A farm-machinery hire firm wants a crop-spraying quadcopter that it can rent out by the day, and we think other hire firms will follow, so plan on 2,000 a year. The customers are growers with small or steep fields. They'll land it hard, leave chemical on it and throw it in a pickup. It needs a 10 litre tank and must take off at no more than 25 kg, because above that the pilots need a different permit. It should put out at least 4 litres a minute over a strip 3 m wide. The firm already owns the batteries, and two go on each aircraft: six-cell, 22.2 V, 16 Ah, 65 x 190 x 76 mm, 2 kg each, with a QS8-S socket in one end. On those it has to hover for 10 minutes at full take-off weight.

Packed up, it has to fit in 900 x 1200 x 700 mm. One person in gloves opens it in the field without tools. It should survive a level 3 g landing, and it gets hosed down every evening. When somebody breaks an arm, the depot should have a new one on within 20 minutes, using hand tools.

I'd like to build it for about 2,000 euros without batteries. We have our own assembly and test hall with a small machine shop and printers. Around us are the usual suppliers for this trade: sheet metal, composites, castings and forgings, plastics and rubber of every sort, springs, machining, extrusions, cable looms and circuit boards.

---

**What 25 kg and two packs allow**

At 25 kg each rotor lifts 61 N in hover. The packs are given, so hover time depends on rotor size. A 762 mm propeller needs 2.2 N m at 2,650 rpm, which is 610 W, or 2.44 kW for four. With losses, pump and avionics that is about 66 A at 44.4 V. Using 80% of 16 Ah gives 12.8 / 66 h = 11.6 minutes. Hover power rises roughly as the diameter falls, so 610 mm propellers would give about 9.3 minutes and miss the target.

The rotors stand 696.5 mm from the centre on the diagonals. Neighbours are 985 mm apart, which leaves 223 mm between tips. Open, the aircraft is 1.75 m wide across the tips, so the arms must fold.

The load cases are 150 N of peak thrust on each arm, and a 3 g landing: 25 x 9.81 x 3 = 736 N, or 184 N on each of four legs.

**Tank low, packs between tank and body**

The tank sits between the legs, with its ledge 240 mm above the floor. The packs lie on top of it, under the body, and slide in from the rear. The 55 mm above them, or 30 mm under the cable glands, leaves room to lift them over a 12 mm backstop. Packs on top of the body would need their own tray above the electronics and would raise the centre of mass.

The tank is rotationally moulded HDPE with a 2.5 mm wall. Its openings are cut afterwards, and the neck is a separate moulding welded in. The tool costs less than a blow mould, which suits 2,000 a year and the price aim.

**A fold that stays tight in hire use**

Arms that fold downward would drop when unlocked, each with a pod of more than 1 kg on its end. These swing sideways through 134 degrees about a vertical bolt, 33 mm beside the arm. A peg under each pod then snaps into a clip on the next arm's hinge.

At full thrust the joint carries 150 N x 0.3685 m = 55 N m. A fork with a cross pin would be simpler, but 0.2 mm of play between two pins 66 mm apart becomes 1.1 mm at the rotor, and it grows with wear. Instead, a half shell on the inner hinge closes round the outer arm, and a ribbed collar with an M48 x 2 thread draws a 3 degree cone over both. The collar has 5 mm of travel in hand, which takes up 0.5 mm of wear on the diameter. An O-ring in its nose keeps it as set. It is 56 mm across its barrel, to suit a gloved hand.

The outer hinge and collar are moulded in PA6-GF30. The inner hinge is of a half-aromatic nylon with 50% glass, because the root of its half shell is estimated at 90 MPa at full thrust. That nylon holds about 200 MPa when moist, 2.2 times as much; PA6-GF30 holds about 110, which would leave 1.2. It adds 12 g to each hinge. The threads of the outer half and the collar are cut on a lathe, which saves unscrewing tools.

**Arms and the body that holds them**

The inner arm is a 6063-T6 extrusion, 40 x 35 mm, with cut corners. Its flat sides keep it from turning in the body. At the body's face it carries 150 N x 0.5385 m = 81 N m. With a section modulus of about 2.3 cm³ that is 35 MPa. The outer arm is a bought carbon tube, 40 mm outside with a 1.5 mm wall, bonded and riveted into its hinge.

The body could be two carbon plates with clamps between them. That means many pieces, much drilling and no seal. One PA6-GF30 moulding, 273 x 336 x 78 mm over its posts, gives four arm sockets, a floor and a sealing rim in one shot. The price aim settles it.

**Direct-drive pods**

Each motor is a bought frameless set rated at 2.8 N m, with a 6 N m peak. Hover takes 2.2 N m and full thrust 5.6 N m at 4,200 rpm. There is no reducer to wear. A 12 mm shaft runs in a 6001 bearing, which takes the 150 N of thrust, and a 6901 that floats under a wave spring.

The pod base is die-cast A380. It houses the speed controller, carries the bearings and forms half of the tube clamp. Both bearing seats are bored in one set-up, so they are in line. A finned cover takes the controller's heat. The blades are moulded nylon and pivot on steel sleeves, so they swing inward along the arm for transport.

**Legs made from plain tube**

Legs, skids and braces are 18 x 1.5 mm 6061-T6 tube, sawn to length. If one leg took its 184 N with no help from the tank, the moment at its socket would be 184 N x 126 mm = 23 N m. On a 296 mm³ section that is 78 MPa, well under the yield of about 240. Bent or welded frames would need jigs and could not be repaired tube by tube. Sixteen copies of one moulded half make all eight tube joints.

**Spray that stays out of the arms**

Nozzles under the motors would need hoses through the folds. A separate boom hangs from the leg braces and folds aft, held by wing nuts. It carries four nozzles, the outer two 1.69 m apart. A bought diaphragm pump gives 5 litres a minute at up to 3.5 bar, and four 110-03 tips pass that at about 3.35 bar. Suction hose is 12 mm and pressure hose 8 mm.

**Leads**

Each pack has one polarised plug, and the series link is fixed between the two, so the packs cannot be joined wrongly. Two 6 AWG leads enter the floor through glands to a central power board. Full thrust draws 254 A for seconds, against the plug's 300 A peak. Each arm's loom runs inside it, with slack coiled in the carbon tube for the fold. Pump, flowmeter and radar have sealed plugs that differ from each other.

**Assembly and repair**

Pump, battery plate and radar go on the tank. Pods are built into complete wired arms, which are bolted into the body. The left legs go up through the tank's clamps, the body slides down onto them, and the right legs go up through their clamps into the body's sockets. These clamps and sockets are then tightened. Boom, power board, avionics, canopy and propellers follow.

To change an arm, the depot takes out the packs, removes four canopy screws, four deck screws and two arm bolts, and unplugs the arm's two connectors and any aerial or controller leads that hold the canopy or the deck. The edge of a leg socket's flange is in the way of a socket spanner on the outer bolt's nut, so that flange may have to be loosened too. The front right arm also carries the satellite mast, which has to be moved across.

**Check against the brief**

- 10 litres at 25 kg: missed. The budget is 15.3 kg empty, which already gives 25.3 kg. Pieces and wiring add up nearer to 16.75 kg, so the tank may be filled only to about 8.2 litres until weight comes out.
- Hover for 10 minutes: to be tested. Calculation gives 11.6 minutes, from an estimated rotor torque.
- 4 litres a minute: met. The tips pass 4 at about 2.15 bar, which leaves 1.35 of the pump's 3.5 bar for losses in hoses, flowmeter and valves.
- 3 m strip: to be tested. The outer nozzles reach nearly as far out as the rotor tips, where drift is likeliest.
- Packed size: met, about 760 x 1035 x 625 mm against 900 x 1200 x 700, with blades inward and booms aft. Washer friction alone may not hold the blades there on the road, so four 20 x 600 mm hook and loop straps have to be added, each to go round two blades and their carbon tube. The model has only the two for the packs.
- Opening in gloves without tools: collars, clips, wing nuts and straps need no tool; their grip in gloves is to be tested.
- 3 g landing: to be tested. The leg tubes hold; the moulded sockets and the tank's inserts need a drop test.
- Thrown in a pickup: not shown. A clip holds its pod of more than 1 kg with about 35 N, so a sideways jolt of 3.6 g can free it. The clip needs a firmer grip, or the arm a strap.
- Hosing down: to be tested. Canopy, arms and pods have seals, but the motors are open, so their windings and bearings must stand water.
- Chemical left on: to be tested, by soaking the plastics, seals and painted castings in what the growers spray.
- Arm change in 20 minutes: to be tested.
- 2,000 euros: not costed. The single body moulding, sawn tubes, shared tube joint and lathe-cut threads serve it.
- 2,000 a year: to be tested. The processes suit that number, but the assembly has not been timed.

Some weak spots remain. The 90 MPa at the half shell's root is an estimate, and needs a load test. The strength it is set against is static, so fatigue and heat have to be worked out too. Full thrust needs 45.5 V, so it fades as the packs empty; how much is left at the landing voltage is still to be calculated. A quadcopter cannot fly on three rotors. The flight controller therefore has to keep it inside a fence that the pilot sets clear of people, and lock the motors until the pilot arms them with everyone clear. Neither setting has been made yet. The motor supply has no fuse, so nothing breaks a short circuit in it: missed. A fuse that blew in flight would drop the aircraft, so it has to outlast full thrust. Pulling a battery plug is the only isolation.

**To be done next**

Neither of these is in the model below yet, and both hold up its release.

1. Put a slow fuse in the link between the packs that carries 254 A for as long as full thrust lasts, but blows on a short circuit. Its rating, its place in a link only 110 mm long and its seal against spray have to be worked out.
2. Take out 16.75 + 10 - 25 = 1.75 kg, starting with the pods. If that can't be done, would the firm accept a smaller fill?

design.py (build123d, millimetres) builds the pieces and their assembly, and ends with product, the parts list, where each made piece names the folder of its shop programs. Its other words: bodies: what moves as one, the first standing still; joins: how the copies of a body hold; joints: a tree, each at 0 in the pose drawn; stops: copies that meet at the end of a range; followers: pushed along until they touch; order: each copy with the way it comes from, and how far; show: about six seconds of the product at work; set: formed after fitting; slings: cloth or cord fast to two bodies; limbs: a latch, tab or flap that bends as part of its piece; carries: the load of its use; yearly: how many are made in a year; spec: the ratings, loads, sizes and flows of such a product; drives: what moves each axis; tools: tool points with their payload; balances: it walks, flies, swims or balances; harnesses: wires and cables with their ends, holds and runs, cut to length. Part 1 of 4:

FILE: design.py
"""Folding four-rotor crop sprayer with a 10 litre tank. The nose points to -y, the left side to +x."""
import math
from collections import defaultdict
from functools import cache

from build123d import *


# ---- Layout
WHEELBASE = 1393
ARM_Z = 455
# Each arm: its bearing from +x, the bearing of its blades, and 1 for a rotor that turns anticlockwise from above
ARMS = {"front left": (-45, 25, -1), "rear left": (45, -59, 1), "rear right": (135, 24, -1), "front right": (225, -23, 1)}
WALL = 3
DRAFT, CORE_DRAFT, DIE_DRAFT, SHUT_OFF = 1, 0.6, 2, 3
INSIDE_R, RIB_R = WALL / 2, 0.8  # inside corners of mouldings: between walls, and among ribs
CLEAR = {3: 3.4, 4: 4.5, 5: 5.5, 6: 6.6}
CLOSE = {4: 4.2, 5: 5.1}
TAPPING_D, PILOT, EDGE, DRILL_POINT = 2.9, 2.3, 0.4, 59

# ---- Body and canopy; heights from the arms' axes, outlines as one quarter
BODY_PLAN = [(124, 38), (138, 86), (56, 168)]
BODY_CORNER = 7
BODY_BOTTOM, BODY_KNEE, BODY_RIM, BODY_BEVEL = -44, -30, 25, 10
SOCKET_FROM, SOCKET_MOUTH, TUNNEL_W, TUNNEL_TOP = 82, 158, 49, 21
ARM_BOLTS = (98, 130)
TUNNEL_POCKETS, POCKET_W = [(82, 112), (114, 144)], 42
BEVEL_SLOTS, BEVEL_SLOT_PITCH = (146, 154), 8
NOSE_RIBS, NOSE_RIB_Y = 11, 164
GRID_Y, GRID_TOP, GRID_CELL, RIB = 118, -20, (22, 16), 2
WELL, WELL_TOP, WELL_WALL, BAY_RIB_Y = 75, 9, 3.6, 22
BOARD_Z, BOARD_SIZE, BOARD_CORNER, BOARD_T, BOARD_HOLES = -33, 104, 22, 2, (92, 48)
DECK_POST_R, DECK_Z, DECK_T, DECK_SIZE, DECK_WINDOW, DECK_WINDOW_Y = 86, 34, 2, 138, (44, 16), 54
CANOPY_SCREW_R, CANOPY_SEAT = 144, 31
LEAD_HOLES, LEAD_PAD_HOLE, LOOM_HOLE, GROMMET_HOLE = [(14, -40), (-14, -40)], 6, (-94, 0), 14
GLAND_D, GLAND_HOLE, GLAND_THREAD, GLAND_H, LEAD_D = 16, 16.3, 8, 25, 7.2  # M16 x 1.5, for AWG6
MAST_LEAD_Y, SMALL_GROMMET_HOLE = 38, 8
CAMERA_Z, CAMERA_SCREW_X, CAMERA_HOLE, CAMERA_SIZE, LAMP_X = 10, 24, 14, (90, 28, 36), 32
GASKET_T, GASKET_SQUEEZE, CAMERA_GASKET = 3, 1, (68, 23)  # closed-cell foam
CANOPY_WALL, SKIRT_TOP, SKIRT_LEAN = 2.2, 37, 2.5
CANOPY_RIM = BODY_RIM + GASKET_T - GASKET_SQUEEZE
DOME_ROWS = [(50, [(111, 32), (116, 72), (52, 132)]), (61, [(90, 24), (90, 54), (48, 92)]), (71, [(61, 10), (58, 28), (38, 42)])]
EAVES_BLEND = [(0.12, 0), (0.03, 0.01), (0, 0.04)]  # rounds the eaves inside, about R 2
SPINE_ROWS = [(0, 82), (56, 78), (112, 64), (168, 38)]  # y, height
SPINE_W, SPINE_SIDE, SPINE_CROWN = 100, 18, 1.5
SCOOP_PLAN, SCOOP_DEPTH = [(56, 30), (100, 22), (110, 66), (56, 138)], 4
AERIAL_X, AERIAL_Z, AERIAL_LEAN, AERIAL_L, AERIAL_PAD, AERIAL_HOLE = 67, 70.5, 15, 102, 5, 6.5

# ---- Arms; along the hinge, x runs outward from the pivot
INNER_W, INNER_H, INNER_CUT = 40, 35, 9
INNER_WALL, INNER_PAD = 1.6, 3.2
SOCKET_PLAY, LAND_W = 0.3, 8  # for a profile that is sized to +-0.15
HINGE_R, PIVOT_Y, FOLD = 318, -33, 134
SLEEVE_FROM, INNER_END, SPLIT, TONGUE_END = -62, -13, 10, 41
INNER_L = HINGE_R + INNER_END - SOCKET_FROM
SLEEVE_SCREWS, SLEEVE_BOSS = (-51, -26), 1.6
LUG_IN, LUG_OUT, LUG_R, LUG_BACK, BAR_END = 18, 26, 10, -20, 30
KNUCKLE_R, KNUCKLE_PLAY, KNUCKLE_WEB, BUSH_D, BUSH_BORE, BUSH_L = 7.5, 0.2, 5.5, 8, 5.1, 17.5
THREAD_D, THREAD_PITCH, THREAD_CORE, RUN_OUT = 48, 2, 46, 5
CONE_D, CONE_L, CONE_ANGLE, CONE_NECK_D, SHELL_LANDS = 50.6, 24, 3, 49.4, (15, 65, 115, 165)
SHELL_ROOT_R = 12  # blends the half shell's edges into its flange
COLLAR_FROM, COLLAR_L, COLLAR_D, COLLAR_THREAD, COLLAR_RIBS, COLLAR_TURNS = 22, 55, 56, 42, 24, 12
BRAKE_CORD, BRAKE_AT, BRAKE_GROOVE_D, BRAKE_GROOVE_W = 1.5, 49.5, 42.4, 2  # the O-ring in the collar
OUTER_THREAD_FROM, OUTER_THREAD_END, OUTER_END = 40, 59, 62
TUBE_D, TUBE_WALL, TUBE_L, TUBE_FROM, GLUE_GAP = 40, 1.5, 320, 10.5, 0.1
RIVET_D, RIVET_HOLE, RIVET_HEAD, HINGE_RIVET_X, POD_RIVET_X = 4, 4.1, 7.5, 28, -72
STOW_SCREWS, STOW_T, STOW_H = [(6.6, 15), (6.6, 26)], 4, 14
STOW_PEG, STOW_PEG_D, STOW_PEG_L, JAW_L, JAW_T, JAW_BEAD, JAW_CATCH = (6, -30), 9, 8, 23, 3, 2, 1
RING_D, RING_L, RING_SQUEEZE = 50, 14, 0.6
ARM_SEAL_T, ARM_SEAL_HOLE, ARM_SEAL_Y, ARM_SEAL_SLIT = 5, 9.4, -7, 0.4

# ---- Pods; from the motor's axis at the height of the arm
POD_D, POD_BOTTOM, POD_TOP, POD_WALL, POD_NECK = 88, -10, 11, 2.5, 47
CLAMP_FROM, CLAMP_TO, CLAMP_W, CLAMP_GAP, CLAMP_BOSS_H = -90, -48, 60, 1, 9
CLAMP_SCREWS = [(x, y) for x in (-82, -62) for y in (-26, 26)]
COVER_SCREWS = [(x, y) for x in (-22, 22) for y in (-32, 32)]
COVER_T, COVER_THREAD, FIN_H, FIN_PITCH, FINS_D = 2.5, 7, 3, 6, 78
POD_GASKET_T, POD_GASKET_W, WEEP_D = 1, 3, 1.5
COVER_Z = POD_BOTTOM - 0.8 * POD_GASKET_T
LENS_X, LENS_L, LENS_W, LENS_H, LENS_T, LENS_R = -35, 25, 44, 12, 2, 5
CONTROLLER_X, CONTROLLER_W, CONTROLLER_H = (-30, 36), 38, 10
CONTROLLER_POSTS, THERMAL_PAD = [(31, 0), (-27, 15), (-27, -15)], (50, 34, 1)
CONTROLLER_Z = COVER_Z + 0.8 * THERMAL_PAD[2]
PHASE_Y, PHASE_SLOT, PHASE_D, PHASE_PITCH, PHASE_END = -33, (18, 8), 3.5, 4.5, 7
LOOM_NOTCH, LOOM_Z = 15, -3
TOWER_D, TOWER_TOP, TOWER_BORE, TOWER_LIP = 34, 35, 25, 20
LOWER_BEARING, LOWER_Z = (12, 17.1, 28, 8), 5  # 6001: bore, inner ring, outside, width
UPPER_BEARING, UPPER_Z = (12, 15.8, 24, 6), 26  # 6901
PRELOAD_GAP = 1  # for the wave spring on the upper bearing
RETAINER_D, RETAINER_BORE, RETAINER_T, RETAINER_R = 52, 23, 1, 21.5
STATOR_D, STATOR_H, STATOR_Z, SLOTS, MAGNETS, AIR_GAP = 81, 20, 15, 36, 42, 0.4
ROTOR_Z, ROTOR_BORE = 12.5, 85
BELL_TOP, BELL_ROOF, BELL_RIM, BELL_EDGE = 43, 1.5, 4, 0.6
BELL_T, BELL_RECESS_R, BELL_RECESS_W, FAN_SLOTS, FAN_SLOT_W, FAN_FROM = 7, 31.5, 16, 12, 10, 29
SPACER_D, SPACER_BORE = 15, 12.2
SHAFT_D, SHAFT_END, SHAFT_HEAD_D, SHAFT_HEAD_H, PRESS = 12, 1, 16, 3, 0.04
SHAFT_SEAT, BELL_SPIGOT = SHAFT_D + 0.01, ROTOR_BORE - 0.06  # m5 for the bearings; room for retaining compound
SHIM_T, CLIP_GROOVE, CLIP_T, GROOVE_W = 0.5, 9, 1.1, 1.15  # DIN 6799 size 9; the shim is picked from 0.3 to 0.9 to fill the stack
HUB_L, HUB_FOOT_L, HUB_W, HUB_END, HUB_H, HUB_FLOOR, HUB_BOSS, HUB_PCD = 84, 72, 38, 26, 12, 4, 16, 31
BLADE_PIVOT, ROOT_D, ROOT_T, ROOT_HOLE, SLIP_D, SLIP_T, TOP_PLATE_T = 24, 30, 6, 10.1, 18, 0.5, 3  # the root's eye lies under the top plate
POST_D, POST_BORE, POST_SEAT, POST_PLAY, WAVE_GAP = 10, 6.1, 2, 0.03, 0.7
POST_H = ROOT_T + 2 * SLIP_T + WAVE_GAP
PROPELLER_D = 762
# Along the blade: leading edge, trailing edge, pitch angle, thickness, rise. Beyond the neck, the angles give a pitch of 11 inches.
BLADE_ROWS = [(6, 12, -12, 0, 5.6, 0), (16, 12, -12, 0, 5.7, 0), (24, 12, -12, 4, 6, 0), (42, 14, -17, 14, 6, 0), (68, 19, -28, 22, 5.8, 0),
              (100, 22, -35, 20, 5.2, 0), (150, 21, -34, 14.5, 4.6, 1), (200, 19, -30, 11.5, 4, 2), (250, 16, -25, 9.5, 3.4, 3),
              (300, 12, -20, 8, 2.8, 4), (335, 8, -16, 7, 2.2, 5), (PROPELLER_D / 2 - BLADE_PIVOT, 2, -12, 7, 1.6, 6)]
BLADE_EDGE, CAMBER, ROOT_FLAT = 0.8, 0.06, 0.2 - ROOT_D / 2

# ---- Landing gear; places along a leg count from the skid
TRACK, SKID_L, FOAM_D, FOAM_BORE, FOAM_L = 500, 470, 38, 17, 154
GEAR_D, GEAR_WALL = 18, 1.5
LEG_Y, LEG_SPLAY, LEG_L, LEG_SEAT = 62, 20, 400, 8
LEG_TOP = (ARM_Z + BODY_BOTTOM - FOAM_D / 2) / math.cos(math.radians(LEG_SPLAY))
LEG_TOP_X = TRACK / 2 - LEG_TOP * math.sin(math.radians(LEG_SPLAY))
SOCKET_L, FLANGE_T, FLANGE_X, FLANGE_W, SOCKET_BOLTS = 48, 4, (-29, 12), 54, (-24, -40)
FLANGE_SCREWS, SOCKET_STOCK = [(-23, -14), (-23, 14), (-1, -20), (-1, 20)], 0.9
TEE_RUN, TEE_BRANCH, TEE_GAP, TEE_BOSS_H, TEE_SCREW_X, TEE_SCREW_Y = 36, 44, 0.8, 8, 13.5, (14.5, 38)
BRACE_AT, BRACE_L = 208, 105
EAR_L, EAR_W, EAR_SCREW, SLIT = 10.5, 11, 6, 2
TANK_CLAMP_AT, TANK_CLAMP_L, TANK_CLAMP_BOLTS, FOOT_W, FOOT_T = 242.5, 30, (-8, 8), 19, 4

# ---- Boom; x runs outward from the fold
BOOM_RISE, BOOM_PIVOT, BOOM_FOLD = 6, 30, 90
BOOM_D, BOOM_WALL, BOOM_TUBE_L, BOOM_TUBE_FROM = 16, 1, 316, 20
CHEEK_W, CHEEK_T, CHEEK_BOLT_Y, CHEEK_BOSS_H = 32, 4, 9, 13.5
BOOM_KNUCKLE_T, BOOM_SOCKET, STOP_R, STOP_D, STOP_PLAY, WASHER_T = 14, (17, 54), 10, 4, 0.4, 2
BOLT_POCKET, BOLT_POCKET_H, BOLT_BOSS_D = 8.1, 3, 15  # for the head of an ISO 4017 M5
BOOM_SLEEVE_L, BOOM_SLEEVE_SCREWS, BOOM_SLEEVE_STOCK = 64, (-26, -17, 17, 26), 0.8
NOZZLES, NOZZLE_CLAMP_L, NOZZLE_CLAMP_SCREWS = (176, 638), 24, (-6, 6)
NOZZLE_SEAT, NOZZLE_BOSS, NOZZLE_PORT_Z, NOZZLE_PORT_X, NOZZLE_END = -21, 17, -28, 43, -72
NOZZLE_LUG, NOZZLE_LUG_L, NOZZLE_BOLT = 11, 10, -16.5

# ---- Tank; heights from its ledge. Each mass is given by the centres of its rounded corners, on the left side.
TANK_Z, TANK_ROUND, TANK_WALL = 240, 9, 2.5
TANK_DECK, TANK_FLOOR, TANK_SUMP = 33, -100, -124
TANK_BELLY = [(141, -88, -9), (141, 96, -9), (112, 121, -9), (68, -152, -9), (149, -96, -26), (149, 100, -26), (116, 128, -26), (68, -167, -26),
              (141, -88, -40), (141, 96, -40), (112, 121, -40), (64, -149, -40), (58, -106, -91), (86, 96, -91), (68, 114, -91)]
TANK_MIDDLE = [(108, -88, 24), (108, 94, 24), (90, 112, 24), (60, -128, 24), (115, -96, -24), (115, 98, -24), (94, 118, -24), (60, -142, -24)]
TANK_POSTS = [[(99, -82, 44), (114, -78, 44), (114, -44, 44), (99, -44, 44), (96, -100, -20), (120, -86, -20), (120, -28, -20), (96, -28, -20)],
              [(99, 94, 44), (114, 88, 44), (114, 72, 44), (99, 72, 44), (96, 106, -20), (120, 92, -20), (120, 56, -20), (96, 56, -20)]]
TANK_SHOULDERS = [[(121, -86, 20), (121, -92, 20), (64, -142, 20), (143, -84, -22), (143, -94, -22), (64, -161, -22)],
                  [(121, 86, 20), (121, 91, 20), (143, 84, -22), (143, 95, -22)]]
TANK_BLENDS = [(122.5, 79.5, -4), (115, 81, 21)]
TANK_KEEL = [(40, -245, 5), (50, -125, -115), (50, -62, -115), (58, -30, -70), (60, -158, -26), (57, -104, 18)]
NECK_Y, NECK_Z, NECK_LEAN, NECK_SEAT_R = -208, 47, 10, 57
NECK_D, NECK_PITCH, NECK_CORE, NECK_BORE, NECK_H, NECK_LIP, NECK_HOLE = 107, 4, 103, 96, 28, 3, 102
CAP_D, CAP_H, CAP_THREAD, CAP_SCALLOPS, VENT_D, VENT_PITCH, VENT_L, VENT_HOLE = 116, 25, 17.5, 12, 12, 1.5, 10, 12.5
SEAL_T, SEAL_SQUEEZE, NECK_CREST, CAP_TURNS = 2, 0.6, NECK_D - 0.2, 3.5
CAP_TOP = NECK_H + SEAL_T - SEAL_SQUEEZE + WALL
NECK_THREAD_FROM, NECK_LUG_H, CAP_SKIRT, TETHER_HOLE = 10.7, 6.5, 3.3, 16.5
TETHER_W, TETHER_T, TETHER_EYE, TETHER_R, TETHER_SCREW_Z = 14, 2, 28, 67, 3.2
TETHER_BOW = [(-20, 1, 8), (-102, 24, 13), (-TETHER_R - 1, -20, 6)]  # corners of its middle line: y, z, radius
LEDGE_INSERTS = [(x, y) for x in (137, -137) for y in (-LEG_Y, LEG_Y)]
ANCHOR_D, ANCHOR_L, ANCHOR_THREAD = 10, 14, 11  # the ledge's inserts
POST_INSERTS = [(x, y, TANK_POSTS[0][0][2] + TANK_ROUND) for x in (106, -106) for y in (-62, 81)]
PLATE_INSERTS = [(0, -84), (0, 0)]
PUMP_Y, PUMP_Z, PUMP_HEAD, PUMP_MOTOR_D, PUMP_L, PUMP_FOOT_T, PUMP_INLET = 35, -129, 52, 46, 123, 3, 44
PUMP_FOOT_X, PUMP_FOOT, PUMP_PITCH = -20, 80, 64
PUMP_INSERTS = [(PUMP_FOOT_X + x * PUMP_PITCH / 2, PUMP_Y + y * PUMP_PITCH / 2) for x in (-1, 1) for y in (-1, 1)]
SHRINK_SLOT, PUMP_WASHER = 8, (9, 4.3, 0.8)  # slots take up the scatter of the tank's shrinkage; ISO 7089 M4
FLOWMETER_L, TEE_STEM, TEE_ARM, PORT_THREAD, PORT_PITCH = 48, 16, 20, 13.2, 1.337  # G1/4
OUTLET_Y, OUTLET_HOLE, OUTLET_DROP, OUTLET_REACH = -82, 20, 13, 26
PLATE_W, PLATE_L, PLATE_T, PLATE_TAB, PLATE_TAB_W = 170, 196, 2, 36, (72, 28)
BACKSTOP_Y, BACKSTOP_D, BACKSTOP_H = 107, 25, 12
LIP_W, LIP_H, LIP_R, LIP_RELIEF, TRIM_H, TRIM_T = 70, 14, 2, 3, 9, 1
BATTERY, BATTERY_PAD_T = (65, 190, 76), 5
PLUG, PLUG_IN, PLUG_OUT, PLUG_Z, POLE_X = (38, 16), 12, 24, 52, 9  # QS8-S
STRAPS, STRAP_W, STRAP_T, GROOVE_R, GROOVE_DEPTH = (-36, 36), 20, 1.2, 50, 2.6
BRACKET_W, BRACKET_T, BRACKET_DROP, BRACKET_FLANGE, BRACKET_BEND, BRACKET_R = 94, 2, 76, 30, 45, 3
BRACKET_Y, BRACKET_SCREW_X, BRACKET_SCREW_AT, CHIN_HOLE, CHIN_FLANGE = -204, 24, 19, 12, 1.5
BRACKET_Z = TANK_KEEL[0][1] + TANK_KEEL[0][2] - (TANK_ROUND + CHIN_FLANGE) * math.sqrt(2) - BRACKET_Y
RADAR, RADAR_DROP, RADAR_SCREWS = (62, 18, 66), 57, [(-22, 8), (22, 8)]

# ---- Avionics
MAST_R, MAST_D, MAST_L, MAST_CLAMP_W, MAST_SEAT, MAST_EAR_Y, MAST_EAR_H, MAST_THREAD = 215, 12, 61, 20, 23, 28, 8, 9
DISH_D, DISH_T, DISH_HUB, PUCK_D, PUCK_H = 56, 2.5, 5, 64, 14
AUTOPILOT, PAD_T, RADIO, POWER_MODULE = (47, 72, 16), 3, (52, 40, 14), (54, 36, 14)

X, Y, Z = Vector(1, 0, 0), Vector(0, 1, 0), Vector(0, 0, 1)
ON_BASE = (Align.CENTER, Align.CENTER, Align.MIN)
CUT, KEEP = Mode.SUBTRACT, Mode.INTERSECT


# ======== Shared features
def lean(angle, length=1):
    return length * math.tan(math.radians(angle))


def polar(r, angle):
    return r * math.cos(math.radians(angle)), r * math.sin(math.radians(angle))


def bolt_circle(r, count, first=45):
    return [polar(r, first + 360 * k / count) for k in range(count)]


def peg(at, way, d, length, draft=0):
    """A round boss or hole that starts with diameter d and narrows by its draft."""
    plane = Plane(at, z_dir=way)
    return Solid.make_cone(d / 2, d / 2 - lean(draft, length), length, plane) if draft else Solid.make_cylinder(d / 2, length, plane)


def ring_section(*points):
    """A closed profile of (radius, z), to be revolved about Z."""
    return Face(Wire.make_polygon([(r, 0, z) for r, z in points]))


def block(x0, x1, y0, y1, z0, z1, draft=DRAFT):
    """A rectangular pad, rib or pocket that starts at z0 and narrows toward z1."""
    base = Face(Wire.make_polygon([(x0, y0, z0), (x1, y0, z0), (x1, y1, z0), (x0, y1, z0)][::1 if z1 > z0 else -1]))
    return Solid.extrude_taper(base, Z * (z1 - z0), draft) if draft else Solid.extrude(base, Z * (z1 - z0))


def inset(points, by):
    """An anticlockwise polygon with its sides moved inward."""
    corners, moved = [Vector(p) for p in points], []
    for before, here, after in zip(corners[-1:] + corners[:-1], corners, corners[1:] + corners[:1]):
        m, n = Z.cross(here - before).normalized(), Z.cross(after - here).normalized()
        moved.append(tuple(here + (m + n) * (by / (1 + m.dot(n))))[:2])
    return moved


def blended(points, reach):
    """A polygon whose corners are blended over reach."""
    corners, edges = [Vector(p) for p in points], []
    for before, here, after in zip(corners[-1:] + corners[:-1], corners, corners[1:] + corners[:1]):
        back, on = (before - here).normalized() * reach, (after - here).normalized() * reach
        edges += [Edge.make_bezier(here + back, here, here + on), Edge.make_line(here + on, after - on)]
    return Face(Wire(edges))


def plan(z, inward=0, quarter=BODY_PLAN):
    half = quarter + [(-x, y) for x, y in reversed(quarter)]
    return blended([(x, y, z) for x, y in inset(half + [(-x, -y) for x, y in half], inward)], BODY_CORNER)


def octagon(grow=0, ridge=0):
    """The inner arm's outline, grown all round; a ridge on each side gives it draft from the middle."""
    w, h = INNER_W / 2, INNER_H / 2
    half = [(w - INNER_CUT, -h), (w, INNER_CUT - h), (w, h - INNER_CUT), (w - INNER_CUT, h)]
    half = inset(half + [(-y, -z) for y, z in half], -grow)[:4]
    if ridge:
        half.insert(2, (w + grow + ridge, 0))
    return half + [(-y, -z) for y, z in half]


def octagon_bar(x0, x1, grow, draft=0, ridge=0, corner=0):
    """That outline from x0 to x1, widening by its draft."""
    ends = [(x0, grow), (x1, grow + lean(draft, abs(x1 - x0)))]
    outlines = [Wire.make_polygon([(x, y, z) for y, z in octagon(g, ridge)]) for x, g in ends]
    return Solid.make_loft([outline.fillet_2d(corner, outline.vertices()) if corner else outline for outline in outlines], ruled=True)


def inside_corners(pocket, mouth):
    """The edges of a pocket that leave sharp inside corners in a moulding. The pocket is open at the height mouth."""
    sides = defaultdict(list)
    for face in pocket.faces():
        if abs(face.center().Z - mouth) > 0.01:
            for edge in face.edges():
                sides[edge].append((face.normal_at(edge @ 0.5), edge % 0.5))
    return [edge for edge, ((normal, along), *others) in sides.items() if others and normal.cross(others[0][0]).dot(along) > 0.3]


def arm_socket(floor, mouth, through):
    """The room for an inner arm: a drafted socket with four parallel lands, and the loom's way through its floor. The screws draw the lands onto the arm."""
    with BuildPart() as room:
        add(octagon_bar(floor, mouth, SOCKET_PLAY / 2 + 0.1, CORE_DRAFT, corner=INSIDE_R))
        with BuildSketch(Plane.YZ.offset(floor)):
            with GridLocations(INNER_W + LAND_W + SOCKET_PLAY, 0, 2, 1):
                Rectangle(LAND_W, LAND_W)
            with GridLocations(0, INNER_H + LAND_W + SOCKET_PLAY, 1, 2):
                Rectangle(LAND_W, LAND_W)
        extrude(amount=mouth - floor, mode=CUT)
        add(octagon_bar(floor, through, -INNER_WALL, -DRAFT, corner=INSIDE_R))
    return room.part


def slit_collar(bore, ends, screws, stock=0):
    """A collar about Z with two ears toward +X. It is tightest at z = 0 and has draft toward each of its ends."""
    r = bore / 2
    with BuildPart() as collar:
        for end in ends:
            way, spare = Z * math.copysign(1, end), lean(CORE_DRAFT, abs(end))
            add(peg((0, 0, 0), way, bore + 2 * (WALL + spare), abs(end), CORE_DRAFT))
            add(block(r - 2, r + EAR_L, -EAR_W / 2, EAR_W / 2, 0, end, CORE_DRAFT))
            add(peg((0, 0, 0), way, bore - stock, abs(end), -CORE_DRAFT), mode=CUT)
            add(block(0, r + 2 * EAR_L, -SLIT / 2 - spare, SLIT / 2 + spare, end, 0, CORE_DRAFT), mode=CUT)
        for z in screws:
            add(peg((r + EAR_SCREW, EAR_W, z), -Y, CLEAR[3], 2 * EAR_W), mode=CUT)
    return collar.part


# ======== Body and canopy
LEG_INSERTS = [(s * (LEG_TOP_X + x), leg + y) for s in (1, -1) for leg in (-LEG_Y, LEG_Y) for x, y in FLANGE_SCREWS]
BOARD_SCREWS = [(x * BOARD_HOLES[0] / 2, y * BOARD_HOLES[1] / 2) for x in (-1, 1) for y in (-1, 1)]
NOSE = Pos(0, lean(DRAFT, BODY_RIM - CAMERA_Z) - BODY_PLAN[2][1], CAMERA_Z) * Rot(90 + DRAFT, 0, 0)
CAMERA_HOLES = [(0, CAMERA_HOLE), (CAMERA_SCREW_X, CLEAR[3]), (-CAMERA_SCREW_X, CLEAR[3])]
AERIALS = [Pos(s * AERIAL_X, 0, AERIAL_Z) * Rot(0, s * AERIAL_LEAN, 0) for s in (1, -1)]


def tub(wall):
    knee = lean(DRAFT, BODY_RIM - BODY_KNEE)
    with BuildPart() as form:
        loft([plan(BODY_BOTTOM + wall, knee + BODY_BEVEL + wall / 2), plan(BODY_KNEE + wall / 3, knee + wall), plan(BODY_RIM, wall)], ruled=True)
    return form.part


def mast_lead_hole(length, grow=0):
    return peg((SOCKET_MOUTH - 2 * WALL, MAST_LEAD_Y, 0), X, SMALL_GROMMET_HOLE + grow, length).rotate(Axis.Z, ARMS["front right"][0])


@cache
def make_body(machined=True):
    """One moulding: a tub, four arm tunnels, a central well whose walls tie the tunnels together, and rib grids underneath."""
    floor, ring = BODY_BOTTOM + 1, WELL + WELL_WALL / 2
    grid_w, grid_l = (3 * (size + RIB) / 2 + RIB for size in GRID_CELL)
    with BuildPart() as tunnel:
        add(block(WELL, SOCKET_MOUTH + 2, -TUNNEL_W / 2, TUNNEL_W / 2, floor, TUNNEL_TOP))
        chamfer(tunnel.edges().filter_by(Axis.X).group_by(Axis.Z)[-1], INNER_CUT + 1)
    with BuildPart() as inside:
        with PolarLocations(0, 4, 45):
            add(tunnel.part)
        add(block(-ring, ring, -ring, ring, floor, WELL_TOP, CORE_DRAFT))
        with PolarLocations(0, 2):
            add(block(-grid_w, grid_w, GRID_Y - grid_l, GRID_Y + grid_l, floor, GRID_TOP))
            add(block(-WALL / 2, WALL / 2, WELL, BODY_PLAN[2][1], floor, GRID_TOP - 2))
            add([block(WELL, BODY_PLAN[1][0], y - WALL / 2, y + WALL / 2, floor, GRID_TOP) for y in (-BAY_RIB_Y, BAY_RIB_Y)])
        add(tub(WALL / 2), mode=KEEP)
    with BuildPart() as well:
        deep = BODY_RIM - BODY_BOTTOM - WALL
        sides, corners = (2 * (half + lean(CORE_DRAFT, deep)) for half in (ring - WELL_WALL, SOCKET_FROM - WALL - 1))
        with BuildSketch(Plane.XY.offset(BODY_RIM).reverse()):
            Rectangle(sides, sides)
            Rectangle(corners, corners, rotation=45, mode=KEEP)
        extrude(amount=deep, taper=CORE_DRAFT)
        add([peg((x, y, floor), Z, 7.5, BOARD_Z - floor, DRAFT) for x, y in BOARD_SCREWS], mode=CUT)
        fillet(inside_corners(well.part, BODY_RIM), INSIDE_R)
    with BuildPart() as cell:
        add(block(-GRID_CELL[0] / 2, GRID_CELL[0] / 2, -GRID_CELL[1] / 2, GRID_CELL[1] / 2, BODY_BOTTOM, GRID_TOP - WALL, CORE_DRAFT))
        fillet(inside_corners(cell.part, BODY_BOTTOM), RIB_R)
    with BuildPart() as coring:
        add([block(a, b, -POCKET_W / 2, POCKET_W / 2, BODY_BOTTOM, 0, CORE_DRAFT) for a, b in TUNNEL_POCKETS])
        with GridLocations(0, BEVEL_SLOT_PITCH, 1, 5):
            add(block(*BEVEL_SLOTS, -3, 3, BODY_BOTTOM, 0, CORE_DRAFT))
        add(octagon_bar(WELL, SOCKET_MOUTH, WALL + 0.5, corner=INSIDE_R + WALL), mode=CUT)
        fillet(inside_corners(coring.part, BODY_BOTTOM), RIB_R)
    with BuildPart() as pockets:
        with PolarLocations(0, 4, 45):
            add(coring.part)
        add([peg((x, y, BODY_BOTTOM), Z, 9.6, -BODY_BOTTOM, -CORE_DRAFT) for x, y in LEG_INSERTS if abs(y) > LEG_Y], mode=CUT)
        with Locations((0, GRID_Y), (0, -GRID_Y)), GridLocations(GRID_CELL[0] + RIB, GRID_CELL[1] + RIB, 3, 3):
            add(cell.part)
    with BuildPart() as room:
        add(tub(WALL))
        add(inside.part, mode=CUT)
        fillet(inside_corners(room.part, BODY_RIM), INSIDE_R)
        add([peg((x, y, floor), Z, 10, 11, DRAFT) for x, y in LEG_INSERTS if abs(y) < LEG_Y], mode=CUT)
    with BuildPart() as body:
        add(tub(0))
        with GridLocations(BEVEL_SLOT_PITCH, 0, NOSE_RIBS, 1):
            add([block(-RIB / 2, RIB / 2, *span, BODY_KNEE, floor) for span in ((-NOSE_RIB_Y, BODY_BEVEL - NOSE_RIB_Y), (NOSE_RIB_Y - BODY_BEVEL, NOSE_RIB_Y))])
        add(room.part, mode=CUT)
        add(well.part, mode=CUT)
        with PolarLocations(0, 4, 45):
            add(arm_socket(SOCKET_FROM, SOCKET_MOUTH + 2, WELL + 2), mode=CUT)
            add([peg((r, 0, TUNNEL_TOP), Z, d, top - TUNNEL_TOP, DRAFT) for r, d, top in ((CANOPY_SCREW_R, 9, CANOPY_SEAT), (DECK_POST_R, 7.5, DECK_Z))])
            add([peg((CANOPY_SCREW_R, 0, CANOPY_SEAT), -Z, 4, 8), peg((DECK_POST_R, 0, DECK_Z), -Z, PILOT, 13)], mode=CUT)
            if machined:
                add([peg((x, 0, TUNNEL_TOP), -Z, CLEAR[4], 2 * TUNNEL_TOP + 1) for x in ARM_BOLTS], mode=CUT)
        add([peg((x, y, BODY_BOTTOM), Z, 5, 9.5) for x, y in LEG_INSERTS], mode=CUT)
        add([peg((x, y, BODY_BOTTOM), Z, 4.6, 29 if abs(x) > 100 else 23, CORE_DRAFT) for x, y in LEG_INSERTS if abs(y) > LEG_Y], mode=CUT)
        add([peg((x, y, BOARD_Z), -Z, PILOT, 8.5) for x, y in BOARD_SCREWS], mode=CUT)
        add([peg((x, y, BODY_BOTTOM), Z, GLAND_HOLE, WALL) for x, y in LEAD_HOLES] + [peg((*LOOM_HOLE, BODY_BOTTOM), Z, GROMMET_HOLE, WALL)], mode=CUT)
        add(mast_lead_hole(10), mode=CUT)
        if machined:
            with Locations(NOSE):
                add([peg((x, 0, 1), -Z, d, WALL + 2) for x, d in CAMERA_HOLES], mode=CUT)
        add(pockets.part, mode=CUT)
    return body.part


def spine_section(y, top, wall):
    half, edge = SPINE_W / 2 - 0.4 * wall, top - SPINE_CROWN - wall
    with BuildSketch(Plane.XZ.offset(-y)) as section:
        with BuildLine():
            Polyline((2 - half - 4, edge - 2), (-half - SPINE_SIDE, edge - SPINE_SIDE), (0, edge - 2 * SPINE_SIDE), (half + SPINE_SIDE, edge - SPINE_SIDE), (half + 2, edge - 2))
            Bezier((half + 2, edge - 2), (half, edge), (half - 3, edge + 0.2))
            ThreePointArc((half - 3, edge + 0.2), (0, edge + SPINE_CROWN), (3 - half, edge + 0.2))
            Bezier((3 - half, edge + 0.2), (-half, edge), (-half - 2, edge - 2))
        make_face()
    return section.sketch.face()


def eaves_plan(wall, down=0, up=0):
    """The outline where the skirt meets the dome, or a share of the way down the skirt or up to the dome's first row."""
    z, inward, (row_z, row) = SKIRT_TOP - 0.6 * wall, SKIRT_LEAN + 0.9 * wall, DOME_ROWS[0]
    quarter = [(x + up * (u - x), y + up * (v - y)) for (x, y), (u, v) in zip(BODY_PLAN, row)]
    return plan(z + down * (CANOPY_RIM - z) + up * (row_z - 1.1 * wall - z), inward + down * (wall - inward) - up * inward, quarter)


def canopy_form(wall):
    """The canopy's outside, or with a wall the room under it: skirt, domed shoulders with two scoops, and a raised spine."""
    eaves = [eaves_plan(wall, *shares) for shares in EAVES_BLEND] if wall else [eaves_plan(0)]
    with BuildPart() as dome:
        loft(eaves[-1:] + [plan(z - 1.1 * wall, quarter=quarter) for z, quarter in DOME_ROWS])
    with BuildPart() as scoops:
        loft([blended([(x, y, z) for x, y in inset(SCOOP_PLAN, by - wall)], 4) for z, by in ((SKIRT_TOP + 2 - wall, 2), (SKIRT_TOP + 40 - wall, -18))])
        mirror(about=Plane.YZ)
        add(dome.part.translate((0, 0, -SCOOP_DEPTH)), mode=CUT)
    with BuildPart() as spine:
        loft([spine_section(y, top, wall) for y, top in [(-y, top) for y, top in SPINE_ROWS[:0:-1]] + SPINE_ROWS])
        loft([plan(SKIRT_TOP - 3, SKIRT_LEAN + 1 + wall), plan(SKIRT_TOP + 50, SKIRT_LEAN + 20 + wall)], mode=KEEP)
    with BuildPart() as form:
        loft([plan(CANOPY_RIM, wall), eaves[0]])
        if wall:
            loft(eaves)
        add(dome.part)
        add(scoops.part, mode=CUT)
        add(spine.part)
    return form.part


@cache
def make_canopy(machined=True):
    with BuildPart() as room:
        add(canopy_form(CANOPY_WALL))
        with PolarLocations(CANOPY_SCREW_R, 4, 45):
            add(peg((0, 0, CANOPY_SEAT), Z, 10.5, 20, -2), mode=CUT)
    with BuildPart() as pad:
        revolve(ring_section((0, 0), (6, 0), (7.5, -AERIAL_PAD / 2), (6.2, -AERIAL_PAD), (0, -AERIAL_PAD)))
    with BuildPart() as canopy:
        add(canopy_form(0))
        add(room.part, mode=CUT)
        with PolarLocations(CANOPY_SCREW_R, 4, 45):
            add(peg((0, 0, CANOPY_SEAT + 2), Z, 6.8, 20, -2), mode=CUT)
            if machined:
                add(peg((0, 0, CANOPY_SEAT), Z, CLEAR[3], 2), mode=CUT)
        with Locations(*AERIALS):
            add(pad.part)
            if machined:
                add(peg((0, 0, 0), -Z, AERIAL_HOLE, AERIAL_PAD), mode=CUT)
    return canopy.part


@cache
def make_canopy_gasket():
    with BuildPart() as gasket:
        extrude(plan(0, -0.3), GASKET_T)
        extrude(plan(0, WALL + 0.3), GASKET_T, mode=CUT)
    return gasket.part


@cache
def make_deck():
    with BuildPart() as deck:
        with BuildSketch():
            RectangleRounded(DECK_SIZE, DECK_SIZE, 8)
            with PolarLocations(DECK_WINDOW_Y, 4):
                SlotOverall(*DECK_WINDOW, rotation=90, mode=CUT)
            with PolarLocations(DECK_POST_R, 4, 45):
                Circle(CLEAR[3] / 2, mode=CUT)
        extrude(amount=DECK_T)
    return deck.part


@cache
def make_power_board():
    with BuildPart() as board:
        with BuildSketch() as outline:
            Rectangle(BOARD_SIZE, BOARD_SIZE)
            chamfer(outline.vertices(), BOARD_CORNER)
            with Locations(*BOARD_SCREWS):
                Circle(1.6, mode=CUT)
            with Locations(*LEAD_HOLES):
                Circle(LEAD_PAD_HOLE / 2, mode=CUT)
        extrude(amount=BOARD_T)
    return board.part


# ======== Arms
def inner_arm_void():
    """The extrusion's hollow. Each flat is thickened along its middle to take a thread."""
    corners, void = [Vector(p) for p in octagon(-INNER_WALL)], []
    for k, (a, b) in enumerate(zip(corners, corners[1:] + corners[:1])):
        along, middle = (b - a).normalized(), (a + b) / 2
        pad = Z.cross(along) * (INNER_PAD - INNER_WALL)
        void += [a] + ([middle - along * 6, middle - along * 4 + pad, middle + along * 4 + pad, middle + along * 6] if k % 2 else [])
    return [(p.X, p.Y) for p in void]


SLEEVE_FLATS = [(Z, INNER_H / 2), (Y, INNER_W / 2), (-Y, INNER_W / 2)]


@cache
def make_inner_arm():
    with BuildPart() as arm:
        with BuildSketch(Plane.YZ):
            Polygon(*octagon(), align=None)
            Polygon(*inner_arm_void(), align=None, mode=CUT)
        extrude(amount=INNER_L)
        add([peg((x - SOCKET_FROM, 0, INNER_H / 2), -Z, CLOSE[4], INNER_H) for x in ARM_BOLTS], mode=CUT)
        add([peg((INNER_L + x - INNER_END, 0, 0), way, 3, out) for x in SLEEVE_SCREWS for way, out in SLEEVE_FLATS], mode=CUT)
    return arm.part


@cache
def make_root_ring():
    with BuildPart() as ring:
        with BuildSketch():
            Circle(RING_D / 2)
            with PolarLocations(RING_D / 2 + 0.6, 30, 6):
                Circle(1.4, mode=CUT)
            Polygon(*octagon(-0.15), align=None, mode=CUT)
        extrude(amount=RING_L)
    return ring.part


@cache
def make_arm_seal():
    """Grips the loom at the fold, and keeps spray out of the body. Its slit opens for a loom with its plugs on, and is pressed shut in the hinge."""
    with BuildPart() as seal:
        with BuildSketch():
            Polygon(*octagon(0.45), align=None)
            with Locations((ARM_SEAL_Y, 0)):
                Circle(ARM_SEAL_HOLE / 2, mode=CUT)
                Rectangle(ARM_SEAL_SLIT, INNER_H, align=(Align.CENTER, Align.MAX), mode=CUT)
        extrude(amount=ARM_SEAL_T)
    return seal.part


def cone_r(x):
    """The collar's cone draws the hinge's two halves together."""
    return CONE_D / 2 - lean(CONE_ANGLE, x - COLLAR_FROM)


def lug_gap(reach):
    """The room between the hinge's lugs, which opens toward the pivot's side."""
    with BuildPart() as gap:
        with BuildSketch(Plane.XZ):
            with Locations(((LUG_BACK + SPLIT) / 2, 0)):
                Rectangle(SPLIT - LUG_BACK + 2, 2 * LUG_IN)
        extrude(amount=reach, taper=-DRAFT)
    return gap.part


@cache
def make_inner_hinge(machined=True):
    """A sleeve for the inner arm, with two lugs on one side and a tapered half shell on the other, which bears on the carbon tube by four parallel lands."""
    pivot = Vector(0, PIVOT_Y)
    stop = [tuple(pivot + Vector(x, -KNUCKLE_R).rotate(Axis.Z, -FOLD - 2))[:2] for x in (15, 10)]
    with BuildPart() as lugs:
        with BuildSketch(Plane.XY.offset(LUG_IN - 1)) as outline:
            Polygon((LUG_BACK, -12), (LUG_BACK, PIVOT_Y - LUG_R), (SPLIT - 0.5, PIVOT_Y - LUG_R), (SPLIT - 0.5, 2), (4, 2), align=None)
            fillet(outline.vertices().group_by(Axis.Y)[0], LUG_R - 2)
        extrude(amount=LUG_OUT - LUG_IN + 1, taper=DRAFT)
        add(lug_gap(50), mode=CUT)
        add(block(-5, 5, PIVOT_Y - 5, -14, LUG_IN, LUG_IN + 2, 0))
        with BuildSketch(Plane.XY.offset(LUG_OUT)):
            Polygon((LUG_BACK + 2.5, -13.5), (LUG_BACK + 2.5, PIVOT_Y - 4), (LUG_BACK + 7, PIVOT_Y - 7.5), (SPLIT - 7, PIVOT_Y - 7.5), (SPLIT - 3, PIVOT_Y - 4), (SPLIT - 3, -2), (2, -2), align=None)
            with Locations(pivot):
                Circle(LUG_R - 4.5, mode=CUT)
                with PolarLocations(15, 3, 96, 84):
                    Rectangle(30, RIB, mode=CUT)
        extrude(amount=-4.5, taper=2, mode=CUT)
        mirror(about=Plane.XY)
    with BuildPart() as tongue:
        add(peg((SPLIT, 0, 0), X, 2 * cone_r(SPLIT) + PRESS, TONGUE_END - SPLIT, CONE_ANGLE))
        chamfer(tongue.edges().sort_by(Axis.X)[-1], 1)
        add(peg((SPLIT, 0, 0), X, CONE_D, TONGUE_END), mode=KEEP)
        add(peg((SPLIT, 0, 0), X, TUBE_D + 1, TONGUE_END, -CORE_DRAFT), mode=CUT)
        with BuildSketch(Plane.YZ.offset(SPLIT)):
            with Locations(*[Rot(0, 0, angle - 90) * Pos(TUBE_D / 2, 0) for angle in SHELL_LANDS]):
                Rectangle(2, LAND_W / 2)
            Circle(TUBE_D / 2, mode=CUT)
        extrude(amount=TONGUE_END - SPLIT)
        with BuildSketch():
            with Locations((SPLIT, 0.2)):
                RectangleRounded(THREAD_D, THREAD_D, SHELL_ROOT_R, align=(Align.MIN, Align.MAX))
        extrude(amount=LUG_OUT, both=True, mode=CUT)
    with BuildPart() as hinge:
        add(octagon_bar(SLEEVE_FROM, SPLIT - WALL, WALL + 0.3, ridge=0.2))
        add(peg((SPLIT, 0, 0), -X, 2 * LUG_OUT + 1, WALL + 0.5))
        add([lugs.part, tongue.part])
        with BuildSketch():
            Polygon(*stop, (stop[1][0] + 0.3, -15), (stop[0][0] - 0.3, -15), align=None)
        extrude(amount=LUG_IN + 2, both=True)
        add([block(SPLIT - 4, SPLIT - 0.6, 0, BAR_END, 0, end, CORE_DRAFT) for end in (LUG_OUT, -LUG_OUT)])
        add([peg((x, y, 0), -Z, 6.2, LUG_OUT, CORE_DRAFT) for x, y in STOW_SCREWS])
        add([peg((x, 0, 0) + way * (out + WALL + SLEEVE_BOSS), -way, 7.5, 2, -10) for x in SLEEVE_SCREWS for way, out in SLEEVE_FLATS])
        add(peg((sum(SLEEVE_SCREWS) / 2, 0, INNER_H / 2 + WALL), Z, 13, 1.8, 10))
        add(peg((0, PIVOT_Y, -LUG_IN), Z, 2 * KNUCKLE_R + 2, 2 * LUG_IN), mode=CUT)
        add(block(0, SPLIT + 1, PIVOT_Y, PIVOT_Y + KNUCKLE_R + 1, -LUG_IN, LUG_IN, 0), mode=CUT)
        add([arm_socket(INNER_END, SLEEVE_FROM, SPLIT), octagon_bar(INNER_END, SPLIT, -0.4, -CORE_DRAFT, corner=INSIDE_R)], mode=CUT)
        add([peg((x, y, -LUG_OUT), Z, PILOT, 10) for x, y in STOW_SCREWS], mode=CUT)
        if machined:
            add(peg((0, PIVOT_Y, LUG_OUT), -Z, CLOSE[5], 2 * LUG_OUT), mode=CUT)
            add([peg((x, 0, 0), way, CLEAR[3], out + 5) for x in SLEEVE_SCREWS for way, out in SLEEVE_FLATS], mode=CUT)
        else:
            add([peg((0, PIVOT_Y, s * LUG_OUT), -s * Z, 4.7, LUG_OUT - LUG_IN, DRAFT) for s in (1, -1)], mode=CUT)
    return hinge.part


HINGE_RIVETS = [Rot(angle, 0, 0) * Pos(HINGE_RIVET_X, 0) for angle in (40, 140)]
HINGE_RIVET_R = 24.4  # the heads lie under the cone


@cache
def make_outer_hinge(machined=True):
    """A threaded sleeve, bonded and riveted on the carbon tube and cut away where the half shell lies, with the knuckle."""
    half, heel, land = LUG_IN - KNUCKLE_PLAY, TUBE_FROM + KNUCKLE_WEB, OUTER_THREAD_FROM - 5
    with BuildPart() as relief:
        with BuildSketch():
            with Locations((0, -0.3)):
                RectangleRounded(TONGUE_END + 0.6, THREAD_D, 2, align=Align.MIN)
                Rectangle(TUBE_FROM + SHELL_ROOT_R, 2 * SHELL_ROOT_R, align=(Align.MIN, Align.CENTER))
                with Locations((TUBE_FROM + SHELL_ROOT_R, -SHELL_ROOT_R)):
                    Circle(SHELL_ROOT_R, mode=CUT)
        extrude(amount=LUG_OUT, taper=-CORE_DRAFT)
        add(block(0, TUBE_FROM + 0.3, -THREAD_D, THREAD_D, LUG_OUT, 0, CORE_DRAFT))
        mirror(about=Plane.XY)
    with BuildPart() as hinge:
        with BuildSketch():
            Polygon((TUBE_FROM, 0), (OUTER_END, 0), (OUTER_END, THREAD_CORE / 2 - 0.5), (OUTER_THREAD_END, THREAD_CORE / 2 - 0.5),
                    (OUTER_THREAD_END - 2, THREAD_D / 2), (land + 1, THREAD_D / 2), (land, cone_r(land)), (heel + 3, cone_r(heel + 3)),
                    (heel + 1, CONE_NECK_D / 2), (TUBE_FROM, CONE_NECK_D / 2), align=None)
        revolve(axis=Axis.X)
        add(relief.part, mode=CUT)
        with BuildSketch():
            with BuildLine():
                Polyline((0, PIVOT_Y - KNUCKLE_R), (heel, PIVOT_Y - KNUCKLE_R), (heel, PIVOT_Y + KNUCKLE_R), (0, PIVOT_Y + KNUCKLE_R))
                CenterArc((0, PIVOT_Y), KNUCKLE_R, 90, 180)
            make_face()
        extrude(amount=half, both=True, taper=CORE_DRAFT)
        add([block(TUBE_FROM + 0.1, heel, PIVOT_Y, -14, 0, s * half, CORE_DRAFT) for s in (1, -1)])
        add([block(7, heel - 3.5, PIVOT_Y - 4.5, PIVOT_Y + 3.5, s * half, s * 1.5) for s in (1, -1)], mode=CUT)
        if machined:
            add(peg((TUBE_FROM - 1, 0, 0), X, TUBE_D + 2 * GLUE_GAP, OUTER_END), mode=CUT)
            add(peg((OUTER_END, 0, 0), -X, TUBE_D + 2 * (GLUE_GAP + EDGE), 2 * EDGE, 45), mode=CUT)
            add(peg((0, PIVOT_Y, half), -Z, BUSH_D, 2 * half), mode=CUT)
            with Locations(*HINGE_RIVETS):
                add([peg((0, 0, 0), Z, RIVET_HOLE, HINGE_RIVET_R), peg((0, 0, HINGE_RIVET_R + 1), -Z, RIVET_HEAD + 2, 3, 45)], mode=CUT)
        else:
            add(peg((OUTER_END, 0, 0), -X, TUBE_D, OUTER_END - SPLIT, CORE_DRAFT), mode=CUT)
            add([peg((0, PIVOT_Y, 0), way, BUSH_D - 1, half, -CORE_DRAFT) for way in (Z, -Z)], mode=CUT)
    return hinge.part


def bush(outside, bore, length, edge=EDGE):
    with BuildPart() as sleeve:
        Cylinder(outside / 2, length, align=ON_BASE)
        if edge:
            chamfer(sleeve.edges().sort_by(Axis.Z)[-1], edge)
        Hole(bore / 2)
    return sleeve.part


@cache
def make_hinge_bush():
    return bush(BUSH_D + 2 * PRESS, BUSH_BORE, BUSH_L)


@cache
def make_lock_collar(machined=True):
    """Its bored cone wedges the hinge shut, with 5 mm of travel in hand: 0.5 on the diameter. An O-ring in its nose drags on the tube, so that it stays as set."""
    # The thread is cut after moulding, for want of an unscrewing core
    r, nose = COLLAR_D / 2, TUBE_D / 2 + 0.4
    end, cone = COLLAR_THREAD + RUN_OUT, [(cone_r(COLLAR_FROM + z) - (0 if machined else 0.3), z) for z in (CONE_L, 0)]
    bore = [(THREAD_CORE / 2, end), (THREAD_CORE / 2, COLLAR_THREAD), (THREAD_D / 2, COLLAR_THREAD), (THREAD_D / 2, CONE_L)]
    cored = [(THREAD_CORE / 2 - 0.5, end), (THREAD_CORE / 2 - 0.2, CONE_L)]
    with BuildPart() as collar:
        revolve(ring_section((r + 1.1, 0), (r + 1.1, 2.5), (r, 3), (r - 0.4, COLLAR_THREAD + 2), (r - 2, COLLAR_THREAD + 6), (nose + 3.6, COLLAR_L - 2),
                             (nose + 2, COLLAR_L), (nose, COLLAR_L), (nose + 0.2, end), *(bore if machined else cored), *cone))
        with PolarLocations(0, COLLAR_RIBS):
            add(block(r - 2, r + 1, -1.9, 1.9, 2, COLLAR_THREAD - 2, 0.8))
        if machined:
            add(peg((0, 0, BRAKE_AT - BRAKE_GROOVE_W / 2), Z, BRAKE_GROOVE_D, BRAKE_GROOVE_W), mode=CUT)
    return collar.part


# Seen from a hinge: the next arm's pivot, and the peg of that arm's pod when it is folded. The peg leaves along the catch's X.
NEXT_PIVOT = Pos(-HINGE_R, 0) * Rot(0, 0, 90) * Pos(HINGE_R, PIVOT_Y)
STOWED_PEG = (NEXT_PIVOT * Rot(0, 0, -FOLD) * Pos(WHEELBASE / 2 - HINGE_R, -PIVOT_Y) * Pos(STOW_PEG)).position
CATCH = Location(Plane(STOWED_PEG, x_dir=Z.cross(STOWED_PEG - NEXT_PIVOT.position), z_dir=Z))
BEAD_Y = STOW_PEG_D / 2 + JAW_BEAD - JAW_CATCH
BEAD_X = math.sqrt((STOW_PEG_D / 2 + JAW_BEAD) ** 2 - BEAD_Y ** 2)
JAW_ROOT, JAW_Y = BEAD_X - JAW_L, (STOW_PEG_D + JAW_T) / 2 + 0.2

@cache
def make_stowage_clip():
    """Two jaws snap round the peg of the next arm's folded pod, and hold it with about 35 N. The post between them is the fold's stop."""
    (x, near), (_, far) = STOW_SCREWS
    half, back = JAW_Y + JAW_T / 2, JAW_ROOT - STOW_T
    *toe, first, second = [tuple((CATCH.inverse() * Pos(at)).position)[:2] for at in [(x - 5, near - 7), (x + 6, near - 7), (x + 6, far + 6), *STOW_SCREWS]]
    with BuildPart() as clip:
        with BuildSketch() as foot:
            Polygon(*toe, (JAW_ROOT, -half - 2), (JAW_ROOT, half), (back, half), align=None)
            fillet([foot.vertices().sort_by_distance(at)[0] for at in toe], 4)
        extrude(amount=STOW_T, taper=DRAFT)
        add([block(back, JAW_ROOT, -half, half, 0, STOW_H, CORE_DRAFT), block(back + 1, 0.15 - STOW_PEG_D / 2, -2, 2, 0, STOW_H, CORE_DRAFT)])
        add([block(back + 1, BEAD_X, y - JAW_T / 2, y + JAW_T / 2, 0, STOW_H, CORE_DRAFT) for y in (-JAW_Y, JAW_Y)])
        add([peg((BEAD_X, y, 0), Z, 2 * JAW_BEAD + 0.3, STOW_H, CORE_DRAFT) for y in (-BEAD_Y, BEAD_Y)])
        add([peg((*at, 0), Z, CLEAR[3], STOW_T) for at in (first, second)], mode=CUT)
    return clip.part


@cache
def make_carbon_tube():
    """Bought cut and drilled in one jig: the rivets in its holes set the motor's axis parallel to the fold's."""
    with BuildPart() as tube:
        with BuildSketch(Plane.YZ.offset(TUBE_FROM)):
            Circle(TUBE_D / 2)
            Circle(TUBE_D / 2 - TUBE_WALL, mode=CUT)
        extrude(amount=TUBE_L)
        with Locations(*HINGE_RIVETS, Pos(WHEELBASE / 2 - HINGE_R + POD_RIVET_X, 0)):
            add(peg((0, 0, 0), Z, RIVET_HOLE, TUBE_D), mode=CUT)
    return tube.part


# ======== Pods and propellers
RETAINER_SCREWS = bolt_circle(RETAINER_R, 3, 90)
HUB_SCREWS = bolt_circle(HUB_PCD / 2, 4)
LOWER_TOP, UPPER_TOP = LOWER_Z + LOWER_BEARING[3], UPPER_Z + UPPER_BEARING[3]
LOWER_SEAT, UPPER_SEAT = LOWER_BEARING[2] - 0.01, UPPER_BEARING[2] + 0.01  # M7 for the locating bearing, H7 for the floating one
SPRING_TOP, POD_RIVET_Z = UPPER_TOP + PRELOAD_GAP, TUBE_D / 2 + WALL + 0.5
TOWER_STEPS = [(LOWER_SEAT, LOWER_Z, LOWER_TOP), (TOWER_BORE, LOWER_TOP, UPPER_Z), (UPPER_SEAT, UPPER_Z, SPRING_TOP), (TOWER_LIP, SPRING_TOP, TOWER_TOP)]


def pod_plan(z0, z1, wall, draft):
    """The pod's round housing with its neck toward the arm."""
    with BuildPart() as form:
        add(peg((0, 0, z0), Z * (z1 - z0), POD_D - 2 * wall, abs(z1 - z0), draft))
        add(block(CLAMP_TO + wall, 0, wall - POD_NECK / 2, POD_NECK / 2 - wall, z0, z1, draft))
    return form.part


def saddle(end):
    """Half of the clamp for a 40 mm tube, open downward."""
    with BuildPart() as half:
        add(peg((CLAMP_FROM, 0, 0), X, TUBE_D + 2 * WALL, end - CLAMP_FROM))
        add(block(CLAMP_SCREWS[0][0], CLAMP_SCREWS[2][0], -CLAMP_W / 2, CLAMP_W / 2, 0, 4, DIE_DRAFT))
        add([block(x - 3, x + 3, -26, 26, 0, CLAMP_BOSS_H - 0.5, DIE_DRAFT) for x, _ in CLAMP_SCREWS[::2]])
        add([peg((x, y, 0), Z, 9, CLAMP_BOSS_H, DIE_DRAFT) for x, y in CLAMP_SCREWS])
        add(block(CLAMP_FROM, end, -40, 40, 0, 30, 1.5), mode=KEEP)
        split(bisect_by=Plane.XY.offset(CLAMP_GAP / 2))
    return half.part


def clamp_room():
    """For the tube and the clamp's cap, up to the pod's drafted neck, which leans more under the clamp, where the die's halves shut on each other."""
    knee = CLAMP_TO + lean(1.5, (TUBE_D - CLAMP_GAP) / 2)
    with BuildPart() as room:
        add([peg((CLAMP_TO + WALL, 0, 0), -X, TUBE_D, 120), block(2 * CLAMP_FROM, CLAMP_TO + WALL, -POD_D, POD_D, CLAMP_GAP / 2, POD_BOTTOM, 0)])
        with BuildSketch(Plane.XZ):
            with Locations((knee, CLAMP_GAP / 2)):
                Polygon((0, 0), (lean(SHUT_OFF, TUBE_D), -TUBE_D), (WALL, -TUBE_D), (WALL, TUBE_D), (-lean(1.5, TUBE_D), TUBE_D), align=None)
        extrude(amount=POD_D, both=True, mode=CUT)
    return room.part


def loom_notch(x, grow=0):
    """The arch in the pod's neck that the loom's grommet slides into."""
    r = LOOM_NOTCH / 2 + grow
    foot = r + lean(2 * DIE_DRAFT, LOOM_Z - POD_BOTTOM)
    with BuildSketch(Plane.YZ.offset(x)) as arch:
        with BuildLine():
            Polyline((-r, LOOM_Z), (-foot, POD_BOTTOM), (foot, POD_BOTTOM), (r, LOOM_Z))
            CenterArc((0, LOOM_Z), r, 0, 180)
        make_face()
    return arch.sketch.face()


@cache
def make_pod_base(machined=True):
    """Die-cast: the controller's housing, the bearing tower and the upper half of the tube clamp."""
    deck = POD_TOP - WALL
    with BuildPart() as base:
        add([pod_plan(POD_BOTTOM, POD_TOP, 0, DRAFT), saddle(CLAMP_TO + WALL), peg((POD_RIVET_X, 0, POD_RIVET_Z), -Z, RIVET_HEAD + 2, 2, -10)])
        add(clamp_room(), mode=CUT)
        add(pod_plan(POD_BOTTOM, deck, POD_WALL, DIE_DRAFT), mode=CUT)
        extrude(loom_notch(CLAMP_TO), 2 * POD_WALL, both=True, mode=CUT)
        add([peg((x, y, POD_BOTTOM), Z, 7.5, deck - POD_BOTTOM, -1.5) for x, y in COVER_SCREWS])
        add([peg((x, y, CONTROLLER_Z + CONTROLLER_H), Z, 5, deck - CONTROLLER_Z - CONTROLLER_H, -DIE_DRAFT) for x, y in CONTROLLER_POSTS])
        add([peg((x, y, deck), -Z, d, deck - LOWER_Z, 5) for x, y, d in [(0, 0, TOWER_D + 4)] + [(x, y, 8) for x, y in RETAINER_SCREWS]])
        add(peg((0, 0, POD_TOP), Z, TOWER_D + 4, STATOR_Z - POD_TOP, 3))
        with BuildSketch(Plane.XY.offset(deck)):
            with Locations((0, PHASE_Y)):
                SlotOverall(*PHASE_SLOT)
        extrude(amount=WALL, taper=5, mode=CUT)
        if machined:
            add(peg((0, 0, STATOR_Z), Z, TOWER_D, TOWER_TOP - STATOR_Z))
            add([peg((0, 0, z0), Z, d, z1 - z0) for d, z0, z1 in TOWER_STEPS], mode=CUT)
            add([peg((x, y, 0), Z, 4, CLAMP_BOSS_H) for x, y in CLAMP_SCREWS] + [peg((POD_RIVET_X, 0, 0), Z, RIVET_HOLE, POD_RIVET_Z)], mode=CUT)
            add([peg((x, y, LOWER_Z), Z, 3, POD_TOP - LOWER_Z) for x, y in RETAINER_SCREWS], mode=CUT)
            add([peg((x, y, POD_BOTTOM), Z, d, depth) for x, y in COVER_SCREWS for d, depth in ((3, COVER_THREAD), (2.5, COVER_THREAD + 2))], mode=CUT)
        else:
            add(peg((0, 0, TOWER_TOP), -Z, TOWER_D + 0.6, TOWER_TOP - STATOR_Z, -1.2))
            add([peg((0, 0, z0), Z, d - 0.6, z1 - z0, 1.8) for d, z0, z1 in TOWER_STEPS], mode=CUT)
    return base.part


@cache
def make_clamp_cap(machined=True):
    with BuildPart() as cap:
        add(saddle(CLAMP_TO - 0.3))
        add(peg((CLAMP_TO, 0, 0), -X, TUBE_D, 50), mode=CUT)
        if machined:
            add([peg((x, y, 0), Z, CLEAR[4], CLAMP_BOSS_H) for x, y in CLAMP_SCREWS], mode=CUT)
    return cap.part


@cache
def make_pod_cover():
    """The controller's heat sink, with a window for its lamp and the peg for the stowage clip."""
    with BuildPart() as fins:
        with GridLocations(0, FIN_PITCH, 1, 12):
            add(block(LENS_X + LENS_L / 2 + WALL, POD_D, -1.1, 1.1, -COVER_T, -COVER_T - FIN_H, 4))
        add(peg((0, 0, -COVER_T), -Z, FINS_D, FIN_H, 30), mode=KEEP)
        add([block(1.3 * x - 13, 1.3 * x + 13, y - 8, y + 8, -COVER_T - FIN_H, -COVER_T, 5) for x, y in COVER_SCREWS], mode=CUT)
        split(bisect_by=Plane.XZ.offset(-STOW_PEG[1] - FIN_PITCH), keep=Keep.BOTTOM)
    with BuildPart() as cover:
        add([pod_plan(0, -COVER_T, 0, DIE_DRAFT), fins.part])
        add(peg((*STOW_PEG, -COVER_T), -Z, STOW_PEG_D + 0.2, STOW_PEG_L, 1.5))
        chamfer(cover.edges().group_by(Axis.Z)[0], EDGE)
        add(peg((*STOW_PEG, 0), -Z, STOW_PEG_D / 2, STOW_PEG_L, 4), mode=CUT)
        add([peg((x, y, 0), -Z, CLEAR[3], COVER_T, -5) for x, y in COVER_SCREWS], mode=CUT)
        with BuildSketch():
            with Locations((LENS_X, 0)):
                RectangleRounded(LENS_L - 2 * WALL, LENS_W - 4 * WALL, WALL)
        extrude(amount=-COVER_T, taper=-5, mode=CUT)
    return cover.part
